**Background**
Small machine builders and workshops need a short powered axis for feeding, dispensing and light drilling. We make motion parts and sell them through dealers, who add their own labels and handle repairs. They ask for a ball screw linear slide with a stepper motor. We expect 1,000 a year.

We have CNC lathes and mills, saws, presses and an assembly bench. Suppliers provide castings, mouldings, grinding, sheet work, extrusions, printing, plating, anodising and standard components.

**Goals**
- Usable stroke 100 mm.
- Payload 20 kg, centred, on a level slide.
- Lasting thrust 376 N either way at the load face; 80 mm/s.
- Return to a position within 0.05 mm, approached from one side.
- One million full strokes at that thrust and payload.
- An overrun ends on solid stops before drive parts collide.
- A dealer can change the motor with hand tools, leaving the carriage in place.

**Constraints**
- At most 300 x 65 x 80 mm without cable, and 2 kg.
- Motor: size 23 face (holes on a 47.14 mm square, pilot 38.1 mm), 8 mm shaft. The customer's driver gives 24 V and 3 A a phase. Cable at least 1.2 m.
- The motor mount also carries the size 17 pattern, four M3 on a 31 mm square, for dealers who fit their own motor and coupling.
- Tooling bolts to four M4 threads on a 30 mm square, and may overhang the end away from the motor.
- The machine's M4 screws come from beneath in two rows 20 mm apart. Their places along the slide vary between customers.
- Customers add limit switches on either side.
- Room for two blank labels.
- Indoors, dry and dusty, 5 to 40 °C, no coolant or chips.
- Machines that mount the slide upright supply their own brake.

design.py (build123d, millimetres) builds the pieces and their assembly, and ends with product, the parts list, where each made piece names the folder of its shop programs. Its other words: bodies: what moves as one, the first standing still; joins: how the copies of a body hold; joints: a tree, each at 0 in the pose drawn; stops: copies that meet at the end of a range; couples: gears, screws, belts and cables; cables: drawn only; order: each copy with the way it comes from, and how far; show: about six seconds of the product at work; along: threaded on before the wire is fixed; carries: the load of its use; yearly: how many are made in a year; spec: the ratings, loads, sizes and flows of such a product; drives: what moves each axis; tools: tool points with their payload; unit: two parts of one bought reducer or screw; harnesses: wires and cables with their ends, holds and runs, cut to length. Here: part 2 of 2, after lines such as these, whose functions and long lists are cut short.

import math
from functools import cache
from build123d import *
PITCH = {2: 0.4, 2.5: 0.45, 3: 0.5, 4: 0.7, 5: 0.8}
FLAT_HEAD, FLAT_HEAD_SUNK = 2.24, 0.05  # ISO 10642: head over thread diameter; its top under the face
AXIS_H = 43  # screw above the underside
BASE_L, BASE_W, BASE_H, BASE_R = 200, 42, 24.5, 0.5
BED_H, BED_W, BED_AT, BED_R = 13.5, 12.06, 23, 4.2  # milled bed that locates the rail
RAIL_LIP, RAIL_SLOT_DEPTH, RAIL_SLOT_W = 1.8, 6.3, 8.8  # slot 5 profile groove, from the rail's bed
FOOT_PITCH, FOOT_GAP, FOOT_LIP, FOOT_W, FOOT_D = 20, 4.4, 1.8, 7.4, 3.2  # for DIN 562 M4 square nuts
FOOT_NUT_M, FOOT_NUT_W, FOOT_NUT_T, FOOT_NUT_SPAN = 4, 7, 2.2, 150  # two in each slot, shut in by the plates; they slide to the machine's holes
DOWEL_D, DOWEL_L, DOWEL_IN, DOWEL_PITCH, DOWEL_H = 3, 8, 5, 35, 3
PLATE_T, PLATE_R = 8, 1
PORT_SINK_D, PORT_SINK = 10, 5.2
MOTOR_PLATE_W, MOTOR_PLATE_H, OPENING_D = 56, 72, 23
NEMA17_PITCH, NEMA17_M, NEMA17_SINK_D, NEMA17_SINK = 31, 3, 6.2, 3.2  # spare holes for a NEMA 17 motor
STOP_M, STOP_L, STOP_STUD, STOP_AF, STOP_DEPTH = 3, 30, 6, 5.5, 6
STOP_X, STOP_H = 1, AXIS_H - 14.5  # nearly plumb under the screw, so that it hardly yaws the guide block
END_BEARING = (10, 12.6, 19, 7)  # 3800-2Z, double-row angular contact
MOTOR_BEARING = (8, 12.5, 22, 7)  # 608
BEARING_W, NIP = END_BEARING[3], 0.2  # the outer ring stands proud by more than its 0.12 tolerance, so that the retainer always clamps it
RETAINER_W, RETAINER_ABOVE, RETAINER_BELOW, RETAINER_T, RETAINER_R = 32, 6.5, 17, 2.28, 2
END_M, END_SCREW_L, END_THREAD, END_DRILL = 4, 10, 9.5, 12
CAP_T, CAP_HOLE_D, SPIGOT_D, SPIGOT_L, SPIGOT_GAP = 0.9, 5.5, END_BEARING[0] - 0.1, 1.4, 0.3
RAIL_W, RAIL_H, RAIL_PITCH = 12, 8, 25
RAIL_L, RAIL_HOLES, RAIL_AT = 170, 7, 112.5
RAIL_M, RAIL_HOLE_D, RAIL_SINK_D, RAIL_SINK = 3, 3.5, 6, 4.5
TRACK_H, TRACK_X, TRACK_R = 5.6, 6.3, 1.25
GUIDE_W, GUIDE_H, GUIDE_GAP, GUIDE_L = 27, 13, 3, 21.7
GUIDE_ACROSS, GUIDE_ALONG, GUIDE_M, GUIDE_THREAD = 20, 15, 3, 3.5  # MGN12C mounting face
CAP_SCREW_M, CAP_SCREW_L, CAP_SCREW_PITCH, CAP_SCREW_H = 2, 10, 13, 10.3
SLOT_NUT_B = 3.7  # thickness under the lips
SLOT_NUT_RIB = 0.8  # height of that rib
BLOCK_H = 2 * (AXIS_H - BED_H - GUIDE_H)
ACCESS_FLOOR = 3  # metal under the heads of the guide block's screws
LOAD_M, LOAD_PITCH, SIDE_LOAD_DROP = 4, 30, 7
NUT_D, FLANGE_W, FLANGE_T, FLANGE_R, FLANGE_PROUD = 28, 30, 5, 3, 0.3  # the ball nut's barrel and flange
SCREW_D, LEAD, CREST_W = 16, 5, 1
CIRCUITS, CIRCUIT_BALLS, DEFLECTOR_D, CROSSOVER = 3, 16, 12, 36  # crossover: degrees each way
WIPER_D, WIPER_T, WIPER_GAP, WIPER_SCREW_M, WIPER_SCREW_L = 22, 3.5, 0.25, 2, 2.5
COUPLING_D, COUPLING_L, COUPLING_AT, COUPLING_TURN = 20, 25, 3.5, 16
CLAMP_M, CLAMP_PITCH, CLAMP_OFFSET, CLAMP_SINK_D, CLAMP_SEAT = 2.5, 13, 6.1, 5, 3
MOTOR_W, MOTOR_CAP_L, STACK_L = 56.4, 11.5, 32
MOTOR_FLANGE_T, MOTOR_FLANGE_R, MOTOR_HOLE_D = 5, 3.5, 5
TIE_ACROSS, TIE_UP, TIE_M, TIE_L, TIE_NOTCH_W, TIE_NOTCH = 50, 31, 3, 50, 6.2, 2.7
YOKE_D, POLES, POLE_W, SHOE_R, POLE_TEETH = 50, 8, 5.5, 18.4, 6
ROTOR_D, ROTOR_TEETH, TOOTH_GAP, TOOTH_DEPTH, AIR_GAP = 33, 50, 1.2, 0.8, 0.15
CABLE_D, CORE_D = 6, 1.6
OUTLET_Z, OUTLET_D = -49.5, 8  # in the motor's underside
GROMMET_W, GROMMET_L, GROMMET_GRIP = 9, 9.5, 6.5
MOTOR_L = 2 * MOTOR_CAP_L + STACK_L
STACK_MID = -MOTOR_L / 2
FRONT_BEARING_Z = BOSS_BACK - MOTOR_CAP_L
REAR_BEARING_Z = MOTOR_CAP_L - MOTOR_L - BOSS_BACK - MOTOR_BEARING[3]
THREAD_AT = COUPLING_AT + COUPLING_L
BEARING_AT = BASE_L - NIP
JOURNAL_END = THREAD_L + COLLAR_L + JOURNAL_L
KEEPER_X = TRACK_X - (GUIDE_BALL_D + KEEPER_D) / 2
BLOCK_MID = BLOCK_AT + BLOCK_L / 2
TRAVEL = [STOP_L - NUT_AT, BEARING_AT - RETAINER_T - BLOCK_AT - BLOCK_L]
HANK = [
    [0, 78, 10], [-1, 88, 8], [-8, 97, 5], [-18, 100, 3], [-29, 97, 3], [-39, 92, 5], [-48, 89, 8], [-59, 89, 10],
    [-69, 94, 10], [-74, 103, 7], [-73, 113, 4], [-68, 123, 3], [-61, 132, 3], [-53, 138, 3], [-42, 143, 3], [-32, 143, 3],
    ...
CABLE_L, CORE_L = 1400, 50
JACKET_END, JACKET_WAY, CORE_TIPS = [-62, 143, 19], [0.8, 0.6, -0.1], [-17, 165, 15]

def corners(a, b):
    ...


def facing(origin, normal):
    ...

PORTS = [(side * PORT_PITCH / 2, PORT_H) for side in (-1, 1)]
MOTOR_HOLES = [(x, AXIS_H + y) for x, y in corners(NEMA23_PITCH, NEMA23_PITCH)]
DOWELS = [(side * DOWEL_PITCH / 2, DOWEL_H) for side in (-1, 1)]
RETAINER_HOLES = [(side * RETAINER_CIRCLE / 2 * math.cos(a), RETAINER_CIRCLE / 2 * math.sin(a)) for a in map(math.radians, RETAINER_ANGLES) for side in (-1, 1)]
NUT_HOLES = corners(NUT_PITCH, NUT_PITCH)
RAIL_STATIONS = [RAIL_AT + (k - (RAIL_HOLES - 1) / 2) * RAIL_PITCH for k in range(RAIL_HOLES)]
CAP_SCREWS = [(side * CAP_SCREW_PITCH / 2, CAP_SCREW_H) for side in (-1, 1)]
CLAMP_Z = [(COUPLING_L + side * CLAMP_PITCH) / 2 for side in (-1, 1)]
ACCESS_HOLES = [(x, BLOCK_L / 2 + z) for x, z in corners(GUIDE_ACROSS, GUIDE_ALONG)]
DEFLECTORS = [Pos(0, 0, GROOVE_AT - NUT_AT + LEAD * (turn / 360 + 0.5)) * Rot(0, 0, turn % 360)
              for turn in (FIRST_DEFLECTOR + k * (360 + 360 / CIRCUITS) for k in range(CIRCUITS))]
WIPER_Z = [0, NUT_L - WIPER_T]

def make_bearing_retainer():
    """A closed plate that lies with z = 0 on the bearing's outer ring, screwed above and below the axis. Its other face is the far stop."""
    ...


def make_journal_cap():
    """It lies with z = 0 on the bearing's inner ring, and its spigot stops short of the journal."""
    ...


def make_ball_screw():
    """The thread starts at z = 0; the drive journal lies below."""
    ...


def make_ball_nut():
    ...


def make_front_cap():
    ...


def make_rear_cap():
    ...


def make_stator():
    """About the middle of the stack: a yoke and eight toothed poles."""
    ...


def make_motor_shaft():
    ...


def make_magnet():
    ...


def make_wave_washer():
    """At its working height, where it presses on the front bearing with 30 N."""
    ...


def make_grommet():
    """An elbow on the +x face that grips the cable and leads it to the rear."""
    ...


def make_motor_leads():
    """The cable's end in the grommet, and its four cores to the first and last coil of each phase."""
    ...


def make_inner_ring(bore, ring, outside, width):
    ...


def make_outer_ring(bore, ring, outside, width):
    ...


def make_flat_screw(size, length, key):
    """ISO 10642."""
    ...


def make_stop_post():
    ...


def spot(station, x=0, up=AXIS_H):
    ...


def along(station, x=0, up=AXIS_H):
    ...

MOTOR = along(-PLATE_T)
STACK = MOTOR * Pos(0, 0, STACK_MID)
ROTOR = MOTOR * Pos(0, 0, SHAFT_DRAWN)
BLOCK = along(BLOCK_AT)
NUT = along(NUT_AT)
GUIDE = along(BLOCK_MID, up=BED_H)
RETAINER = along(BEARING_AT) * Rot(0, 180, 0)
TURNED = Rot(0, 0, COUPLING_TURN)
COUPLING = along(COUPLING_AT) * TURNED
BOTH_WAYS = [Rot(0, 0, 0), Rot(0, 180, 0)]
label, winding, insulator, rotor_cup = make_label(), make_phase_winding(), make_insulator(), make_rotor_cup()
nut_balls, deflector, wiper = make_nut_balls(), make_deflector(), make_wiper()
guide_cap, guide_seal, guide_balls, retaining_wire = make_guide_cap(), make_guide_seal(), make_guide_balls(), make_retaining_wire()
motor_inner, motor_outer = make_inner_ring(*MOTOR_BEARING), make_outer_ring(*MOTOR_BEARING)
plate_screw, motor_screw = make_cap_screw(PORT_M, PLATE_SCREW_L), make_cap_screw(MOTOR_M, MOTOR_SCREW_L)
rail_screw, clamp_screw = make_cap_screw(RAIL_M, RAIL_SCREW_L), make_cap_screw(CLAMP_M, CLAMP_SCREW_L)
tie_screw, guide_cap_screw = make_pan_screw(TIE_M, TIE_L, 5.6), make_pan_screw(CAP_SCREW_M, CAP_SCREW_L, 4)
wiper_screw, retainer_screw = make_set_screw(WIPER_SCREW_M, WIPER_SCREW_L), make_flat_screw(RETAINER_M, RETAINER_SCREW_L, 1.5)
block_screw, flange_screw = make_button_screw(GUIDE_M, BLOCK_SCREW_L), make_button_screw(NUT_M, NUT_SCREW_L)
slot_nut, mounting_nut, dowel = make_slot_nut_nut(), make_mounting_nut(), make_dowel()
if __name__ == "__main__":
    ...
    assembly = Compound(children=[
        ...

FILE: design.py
        *[GUIDE * way * Pos(KEEPER_X, TRACK_H) * retaining_wire for way in BOTH_WAYS],  # Retaining wire
        along(THREAD_AT) * make_ball_screw(),  # Ball screw-1
        NUT * make_ball_nut(),  # Ball nut-1
        *[NUT * place * nut_balls for place in DEFLECTORS],  # Nut balls
        *[NUT * place * deflector for place in DEFLECTORS],  # Deflector
        *[NUT * Pos(0, 0, z) * wiper for z in WIPER_Z],  # Wiper
        *[NUT * facing((0, WIPER_D / 2 + WIPER_SCREW_L, z + WIPER_T / 2), (0, 1, 0)) * wiper_screw for z in WIPER_Z],  # Wiper screw
        along(BEARING_AT) * make_outer_ring(*END_BEARING),  # End bearing outer ring-1
        along(BEARING_AT) * make_inner_ring(*END_BEARING),  # End bearing inner ring-1
        RETAINER * make_bearing_retainer(),  # Bearing retainer-1
        *[RETAINER * Pos(x, y, RETAINER_T - FLAT_HEAD_SUNK) * retainer_screw for x, y in RETAINER_HOLES],  # Retainer screw
        along(BEARING_AT + BEARING_W) * make_journal_cap(),  # Journal cap-1
        along(BEARING_AT + BEARING_W + CAP_T - FLAT_HEAD_SUNK) * make_flat_screw(END_M, END_SCREW_L, 2.5),  # Journal screw-1
        MOTOR * make_front_cap(),  # Motor front cap-1
        MOTOR * make_rear_cap(),  # Motor rear cap-1
        STACK * make_stator(),  # Motor stator-1
        *[STACK * way * insulator for way in BOTH_WAYS],  # Motor insulator
        STACK * winding,  # Phase winding-1
        STACK * Rot(0, 0, 360 / POLES) * BOTH_WAYS[1] * winding,  # Phase winding-2
        ROTOR * TURNED * make_motor_shaft(),  # Motor shaft-1
        *[ROTOR * Pos(0, 0, STACK_MID) * way * Rot(0, 0, 90 / ROTOR_TEETH) * rotor_cup for way in BOTH_WAYS],  # Rotor cup
        ROTOR * Pos(0, 0, STACK_MID) * make_magnet(),  # Rotor magnet-1
        *[ROTOR * Pos(0, 0, z) * motor_outer for z in (FRONT_BEARING_Z, REAR_BEARING_Z)],  # Motor bearing outer ring
        *[ROTOR * Pos(0, 0, z) * motor_inner for z in (FRONT_BEARING_Z, REAR_BEARING_Z)],  # Motor bearing inner ring
        ROTOR * Pos(0, 0, FRONT_BEARING_Z + MOTOR_BEARING[3]) * make_wave_washer(),  # Motor wave washer-1
        *[MOTOR * Pos(x, y, -TIE_NOTCH) * tie_screw for x, y in corners(TIE_ACROSS, TIE_UP)],  # Motor tie screw
        MOTOR * Rot(0, 0, -90) * make_grommet(),  # Motor grommet-1
        MOTOR * Rot(0, 0, -90) * make_motor_leads(),  # Motor leads-1
        *[along(PORT_SINK - PLATE_T, x, y) * Rot(180, 0, 0) * plate_screw for x, y in PORTS],  # Plate screw
        *[along(BASE_L + PLATE_T - PORT_SINK, x, y) * plate_screw for x, y in PORTS],  # Plate screw
        *[along(-PLATE_T - MOTOR_FLANGE_T, x, y) * Rot(180, 0, 0) * motor_screw for x, y in MOTOR_HOLES],  # Motor screw
        *[Pos(*spot(s, up=BED_H + RAIL_H - RAIL_SINK)) * rail_screw for s in RAIL_STATIONS],  # Rail screw
        *[Pos(*spot(s, up=BED_H - RAIL_LIP)) * Rot(0, 0, 90) * slot_nut for s in RAIL_STATIONS],  # Slot nut
        *[BLOCK * facing((x, ACCESS_FLOOR - BLOCK_H / 2, z), (0, 1, 0)) * block_screw for x, z in ACCESS_HOLES],  # Block screw
        *[NUT * facing((x, y, 0), (0, 0, -1)) * flange_screw for x, y in NUT_HOLES],  # Flange screw
        *[COUPLING * facing((CLAMP_SEAT, CLAMP_OFFSET, z), (1, 0, 0)) * clamp_screw for z in CLAMP_Z],  # Clamp screw
        *[along(s, x, y) * dowel for s in (DOWEL_IN - DOWEL_L, BASE_L - DOWEL_IN) for x, y in DOWELS],  # Dowel
        *[Pos(*spot(BASE_L / 2 + s, x, FOOT_LIP)) * mounting_nut for x, s in corners(FOOT_PITCH, FOOT_NUT_SPAN)],  # Mounting nut
        along(0, STOP_X, STOP_H) * make_stop_post(),  # Stop post-1
    ])


def copies(name, last=1, first=1):
    return [f"{name}-{k}" for k in range(first, last + 1)]


def unit(parts, body=None):
    """The copies of a bought unit, or those on one body."""
    return [c for name, (count, on, *_) in parts.items() if body in (None, on) for c in copies(name, count)]


def bought(title, parts):
    return {name: {"bought": title, "material": material, "finish": finish, "grams": grams, **({"threads": THREADS[name]} if name in THREADS else {})}
            for name, (_, _, material, finish, grams) in parts.items()}


def thread(size, start, end, male=False):
    return {"male": male, "d": size, "pitch": PITCH[size], "from": start, "to": end}


THREADS = {
    "Guide block": [thread(GUIDE_M, [x, GUIDE_H, z], [x, GUIDE_H - GUIDE_THREAD, z]) for x, z in corners(GUIDE_ACROSS, GUIDE_ALONG)]
    + [thread(CAP_SCREW_M, [x, y, -GUIDE_L / 2], [x, y, GUIDE_L / 2]) for x, y in CAP_SCREWS],
    "Guide cap screw": [thread(CAP_SCREW_M, [0, 0, 0], [0, 0, -CAP_SCREW_L], male=True)],
    "Motor rear cap": [thread(TIE_M, [x, y, MOTOR_CAP_L - MOTOR_L], [x, y, -MOTOR_L]) for x, y in corners(TIE_ACROSS, TIE_UP)],
    "Motor tie screw": [thread(TIE_M, [0, 0, 0], [0, 0, -TIE_L], male=True)],
    "Ball screw": [thread(END_M, [0, 0, JOURNAL_END], [0, 0, JOURNAL_END - END_THREAD])],
    "Ball nut": [thread(WIPER_SCREW_M, [0, NUT_D / 2, z + WIPER_T / 2], [0, WIPER_D / 2, z + WIPER_T / 2]) for z in WIPER_Z],
    "Wiper screw": [thread(WIPER_SCREW_M, [0, 0, 0], [0, 0, -WIPER_SCREW_L], male=True)],
}
# Parts of the bought units: count, body, material, finish, grams each
MOTOR_PARTS = {
    "Motor front cap": (1, "frame", "die-cast aluminium", "aluminium", 52),
    "Motor rear cap": (1, "frame", "die-cast aluminium", "aluminium", 38),
    "Motor stator": (1, "frame", "laminated steel", "#343234 paint", 300),
    "Motor insulator": (2, "frame", "PA6", "ivory plastic", 3),
    "Phase winding": (2, "frame", "copper", "copper", 28),
    "Motor shaft": (1, "rotor", "stainless steel 303", "ground steel", 36),
    "Rotor cup": (2, "rotor", "laminated steel", "grey steel", 78),
    "Rotor magnet": (1, "rotor", "neodymium", "nickel", 13),
    "Motor bearing outer ring": (2, "frame", "bearing steel", "ground steel", 8),
    "Motor bearing inner ring": (2, "rotor", "bearing steel", "ground steel", 4),
    "Motor wave washer": (1, "frame", "spring steel", "blackened steel", 0.4),
    "Motor tie screw": (4, "frame", "steel", "zinc steel", 2.8),
    "Motor grommet": (1, "frame", "rubber", "black rubber", 0.2),
    "Motor leads": (1, "frame", "copper wire in pvc", "black plastic", 0.8),
}
GUIDE_PARTS = {
    "Rail": (1, "frame", "bearing steel", "ground steel", 110),
    "Guide block": (1, "carriage", "bearing steel", "ground steel", 27),
    "Guide end cap": (2, "carriage", "acetal (POM)", "black plastic", 1.3),
    "Guide seal": (2, "carriage", "rubber NBR", "black rubber", 0.2),
    "Guide cap screw": (4, "carriage", "steel", "blackened steel", 0.3),
    "Guide balls": (2, "carriage", "bearing steel", "bright steel", 1.3),
    "Retaining wire": (2, "carriage", "spring steel", "bright steel", 0.02),
}
SCREW_PARTS = {
    "Ball screw": (1, "rotor", "bearing steel", "bright steel", 230),
    "Ball nut": (1, "carriage", "alloy steel", "grey steel", 100),
    "Nut balls": (CIRCUITS, "carriage", "bearing steel", "bright steel", 2.1),
    "Deflector": (CIRCUITS, "carriage", "acetal (POM)", "orange plastic", 0.7),
    "Wiper": (2, "carriage", "PA6", "white plastic", 0.7),
    "Wiper screw": (2, "carriage", "steel", "blackened steel", 0.05),
}
BEARING_PARTS = {
    "End bearing outer ring": (1, "frame", "bearing steel", "ground steel", 5.5),
    "End bearing inner ring": (1, "rotor", "bearing steel", "ground steel", 2.5),
}
AWAY, BACK, UP = [0, -1, 0], [0, 1, 0], [0, 0, 1]
CLAMP_WAY = [math.cos(math.radians(COUPLING_TURN)), 0, math.sin(math.radians(COUPLING_TURN))]
THRUST, PAYLOAD_KG, PHASE_AMPS = 376, 20, 3
CORES = [("B+", "yellow"), ("A-", "green"), ("A+", "red"), ("B-", "blue")]

product = {
    "name": "Ball screw linear slide 1605, 100 mm stroke",
    "yearly": 1000,
    "pieces": {
        "Base": {"folder": "base", "material": "aluminium 6063-T6", "finish": "anodised aluminium"},
        "Motor plate": {"folder": "motor_plate", "material": "aluminium 6061-T6", "finish": "#2e2e34 anodised"},
        "End plate": {"folder": "end_plate", "material": "aluminium 6061-T6", "finish": "#2e2e34 anodised"},
        "Nut block": {"folder": "nut_block", "material": "aluminium 6061-T6", "finish": "#2e2e34 anodised"},
        "Coupling": {"folder": "coupling", "material": "aluminium 7075-T6", "finish": "anodised aluminium"},
        "Bearing retainer": {"folder": "bearing_retainer", "material": "alloy steel 42CrMo4", "finish": "blackened steel"},
        "Journal cap": {"folder": "journal_cap", "material": "steel C45", "finish": "blackened steel"},
        "Label": {"folder": "label", "material": "PET", "finish": "white plastic"},
        **bought("NEMA stepper motor 23, 56 x 56, D shaft 8, 1.1 N m, 3 A (23HS6430)", MOTOR_PARTS),
        **bought("ball screw and nut 16 x 5, thread 169 long, C7, ends machined, square flange 30", SCREW_PARTS),
        **bought("profile rail and carriage miniature 12, standard, 170 long, 2.84 kN", GUIDE_PARTS),
        **bought("double-row angular contact ball bearing 3800-2Z C2, 10 x 19 x 7, 2.1 kN", BEARING_PARTS),
        # Motor, block, flange, retainer, journal and clamp screws and the stop post go in with medium thread locker
        "Plate screw": {"bought": "ISO4762 M5x20", "finish": "blackened steel"},
        "Motor screw": {"bought": "ISO4762 M4x12", "finish": "blackened steel"},
        "Rail screw": {"bought": "ISO4762 M3x8", "finish": "blackened steel"},
        "Clamp screw": {"bought": "ISO4762 M2.5x10", "finish": "blackened steel"},
        "Block screw": {"bought": "ISO7380 M3x6", "finish": "blackened steel"},
        "Flange screw": {"bought": "ISO7380 M3x10", "finish": "blackened steel"},
        "Retainer screw": {"bought": "ISO10642 M2.5x8", "finish": "blackened steel"},
        "Journal screw": {"bought": "ISO10642 M4x10", "finish": "blackened steel"},
        "Dowel": {"bought": "ISO2338 3x8"},
        "Stop post": {"bought": "male-female hexagon standoff M3 x 30 + 6, 5.5 across flats, brass", "material": "brass", "finish": "brass", "grams": 6.68,
                      "threads": [thread(STOP_M, [0, 0, -1.5 * PITCH[STOP_M]], [0, 0, -STOP_STUD], male=True),
                                  thread(STOP_M, [0, 0, STOP_L], [0, 0, STOP_L - STOP_DEPTH])]},
        "Mounting nut": {"bought": "thin square nut M4, 7 x 7 x 2.2, DIN 562", "material": "mild steel", "finish": "zinc steel", "grams": 0.65,
                         "threads": [thread(FOOT_NUT_M, [0, 0, 0], [0, 0, FOOT_NUT_T])]},
        "Slot nut": {"bought": "T-slot nut for profile, slot 5, M3, drop-in with ball, steel", "material": "mild steel", "finish": "zinc steel", "grams": 2.6,
                     "threads": [thread(RAIL_M, [0, 0, SLOT_NUT_RIB], [0, 0, -SLOT_NUT_B])]},
    },
    "bodies": {
        "frame": ["Base-1"],
        "carriage": ["Nut block-1", *unit(GUIDE_PARTS, "carriage"), *unit(SCREW_PARTS, "carriage"), *copies("Block screw", 4), *copies("Flange screw", 4)],
        "rotor": ["Ball screw-1", "Coupling-1", *copies("Clamp screw", 2), *unit(MOTOR_PARTS, "rotor"), "End bearing inner ring-1", "Journal cap-1", "Journal screw-1"],
    },
    "joins": [
        ["Coupling-1", "Motor shaft-1", "clamp"],
        ["Coupling-1", "Ball screw-1", "clamp"],
        ["End bearing outer ring-1", "End plate-1", "press"],
        *[[pin, "Base-1", "press"] for pin in copies("Dowel", 4)],
        ["Label-1", "End plate-1", "glue"],
        ["Label-2", "Motor stator-1", "glue"],
    ],
    "joints": [
        {"name": "travel", "type": "slide", "on": "frame", "moves": "carriage", "at": spot(BLOCK_MID, up=BED_H + GUIDE_H), "axis": AWAY, "range": TRAVEL},
        {"name": "screw", "type": "hinge", "on": "frame", "moves": "rotor", "at": spot(BEARING_AT + BEARING_W / 2), "axis": AWAY},
    ],
    # These are met only on an overrun: the controller keeps to the 100 mm between them
    "stops": [
        {"joint": "travel", "at": TRAVEL[0], "between": ["Ball nut-1", "Stop post-1"]},
        {"joint": "travel", "at": TRAVEL[1], "between": ["Nut block-1", "Bearing retainer-1"]},
    ],
    "couples": [{"follows": "screw", "drive": "travel", "ratio": -360 / LEAD, "between": ["Ball screw-1", "Ball nut-1"], "unit": True}],
    # At 90% efficiency the rated thrust takes 0.33 N m; the peak is half the holding torque; 80 mm/s is 960 rpm
    "drives": [{"joint": "travel", "by": ["Motor stator-1", "Motor shaft-1"], "rated": THRUST, "peak": 620, "speed": 80, "brake": False}],
    "tools": [{"on": "Nut block-1", "at": spot(BLOCK_MID, up=AXIS_H + BLOCK_H / 2), "payload_kg": PAYLOAD_KG}],
    "carries": [{"on": ["Nut block-1"], "newtons": round(9.81 * PAYLOAD_KG)}],
    # Supply: one rail, 24 V, from the machine's cabinet to its chopper driver, which gives 3 A a phase.
    # Motor: phase A on red and green, phase B on yellow and blue, through the one 4 x 0.5 mm2 cable.
    # The slide has no brake, encoder, sensor or fan; the machine's stop button cuts the driver's supply.
    # Mounted upright, it needs the machine's brake or counterweight: the screw runs back without current.
    "harnesses": [{
        "name": "Motor cable",
        "ends": {
            "motor": {"on": "Motor leads-1", "by": "lead", "at": spot(OUTLET_Z - GROMMET_L - PLATE_T, up=AXIS_H - (MOTOR_W + GROMMET_W) / 2), "out": BACK},
            "jacket": {"by": "strip", "at": JACKET_END, "along": JACKET_WAY},
            "driver": {"by": "open", "at": CORE_TIPS, "out": [-0.9, -0.4, 0], "row": [0.4, -0.9, 0], "pitch": 2.5},
        },
        "runs": [{"via": ["motor", CABLE_L, *HANK, "jacket"], "dressed": True}, ["jacket", CORE_L, "driver"]],
        "cables": [{"kind": "4x0.5 cable", "d": CABLE_D, "from": "motor", "to": "jacket",
                    "cores": [[net, str(pin), str(pin), colour, PHASE_AMPS] for pin, (net, colour) in enumerate(CORES, 1)]}],
        "wires": [[net, f"jacket.{pin}", f"driver.{pin}", f"0.5 mm2 {colour}", PHASE_AMPS] for pin, (net, colour) in enumerate(CORES, 1)],
    }],
    "order": [
        {"put": ["Base-1"]},
        {"put": copies("Dowel", 2), "from": BACK, "travel": 15},
        {"put": copies("Dowel", 4, 3), "from": AWAY, "travel": 15},
        {"put": copies("Mounting nut", 4), "from": AWAY, "travel": BASE_L},
        {"put": copies("Slot nut", RAIL_HOLES), "from": AWAY, "travel": BASE_L},
        {"put": ["Rail-1"], "from": UP, "travel": 30},
        {"put": copies("Rail screw", RAIL_HOLES), "from": UP, "travel": 30},
        {"put": unit(GUIDE_PARTS, "carriage"), "from": BACK, "travel": 100},
        {"put": ["Nut block-1"], "from": UP, "travel": 30},
        # Tightened with the block's shoulder pressed against the guide block
        {"put": copies("Block screw", 4), "from": UP, "travel": 45},
        {"put": unit(SCREW_PARTS), "from": BACK, "travel": 215},
        {"group": "end support", "steps": [
            {"put": ["End plate-1"]},
            {"put": unit(BEARING_PARTS), "from": BACK, "travel": 15},
            {"put": ["Bearing retainer-1"], "from": BACK, "travel": 15},
            {"put": copies("Retainer screw", 4), "from": BACK, "travel": 15},
        ]},
        {"put": ["@end support"], "from": AWAY, "travel": 20},
        {"put": copies("Plate screw", 4, 3), "from": AWAY, "travel": 30},
        {"put": ["Journal cap-1"], "from": AWAY, "travel": 10},
        {"put": ["Journal screw-1"], "from": AWAY, "travel": 20},
        # Tightened with the carriage at the end plate, where the bearing centres the nut
        {"put": copies("Flange screw", 4), "from": BACK, "travel": 45},
        {"put": ["Coupling-1"], "from": BACK, "travel": 35},
        {"group": "motor support", "steps": [
            {"put": ["Motor plate-1"]},
            {"put": ["Stop post-1"], "from": AWAY, "travel": 15},
        ]},
        {"put": ["@motor support"], "from": BACK, "travel": 45},
        {"put": copies("Plate screw", 2), "from": BACK, "travel": 30},
        {"put": unit(MOTOR_PARTS), "from": BACK, "travel": 30},
        # The motor's jaw is closed with a 0.3 feeler gauge between the coupling and the thread's shoulder
        {"put": ["Clamp screw-1"], "from": CLAMP_WAY, "travel": 40},
        # The other is closed with the gauge out and the coupling pushed home on the shoulder, which draws the rotor off its rear seat
        {"put": ["Clamp screw-2"], "from": CLAMP_WAY, "travel": 40},
        # Tightened with the carriage at the stop post, where the screw centres the motor
        {"put": copies("Motor screw", 4), "from": BACK, "travel": 70},
        {"put": ["Label-1"], "from": AWAY, "travel": 10},
        {"put": ["Label-2"], "from": UP, "travel": 10},
    ],
    "show": [
        {"move": {"travel": 92}, "seconds": 1.8},
        {"move": {"travel": 67}, "seconds": 0.7},
        {"move": {"travel": 42}, "seconds": 0.7},
        {"move": {"travel": 17}, "seconds": 0.7},
        {"move": {"travel": -8}, "seconds": 0.7},
        {"move": {"travel": 0}, "seconds": 1.2},
    ],
    "spec": {
        "size": [MOTOR_W, BASE_L + 2 * PLATE_T + MOTOR_L, MOTOR_PLATE_H],
        "grams": 1800,
        "volts": 24,
        "mates": [["Motor plate-1", "NEMA 23"], ["Motor plate-1", f"holes {NEMA17_PITCH}"], ["Nut block-1", f"holes {LOAD_PITCH}"]],
        # On the load face the rated thrust pitches the guide block with 6.2 of its 13.7 N m; lasting thrust belongs at the screw's height
        "loads": [{"on": "Nut block-1", "newtons": THRUST, "way": way, "at": spot(BLOCK_MID, up=AXIS_H + BLOCK_H / 2)} for way in (AWAY, BACK)],
    },
}
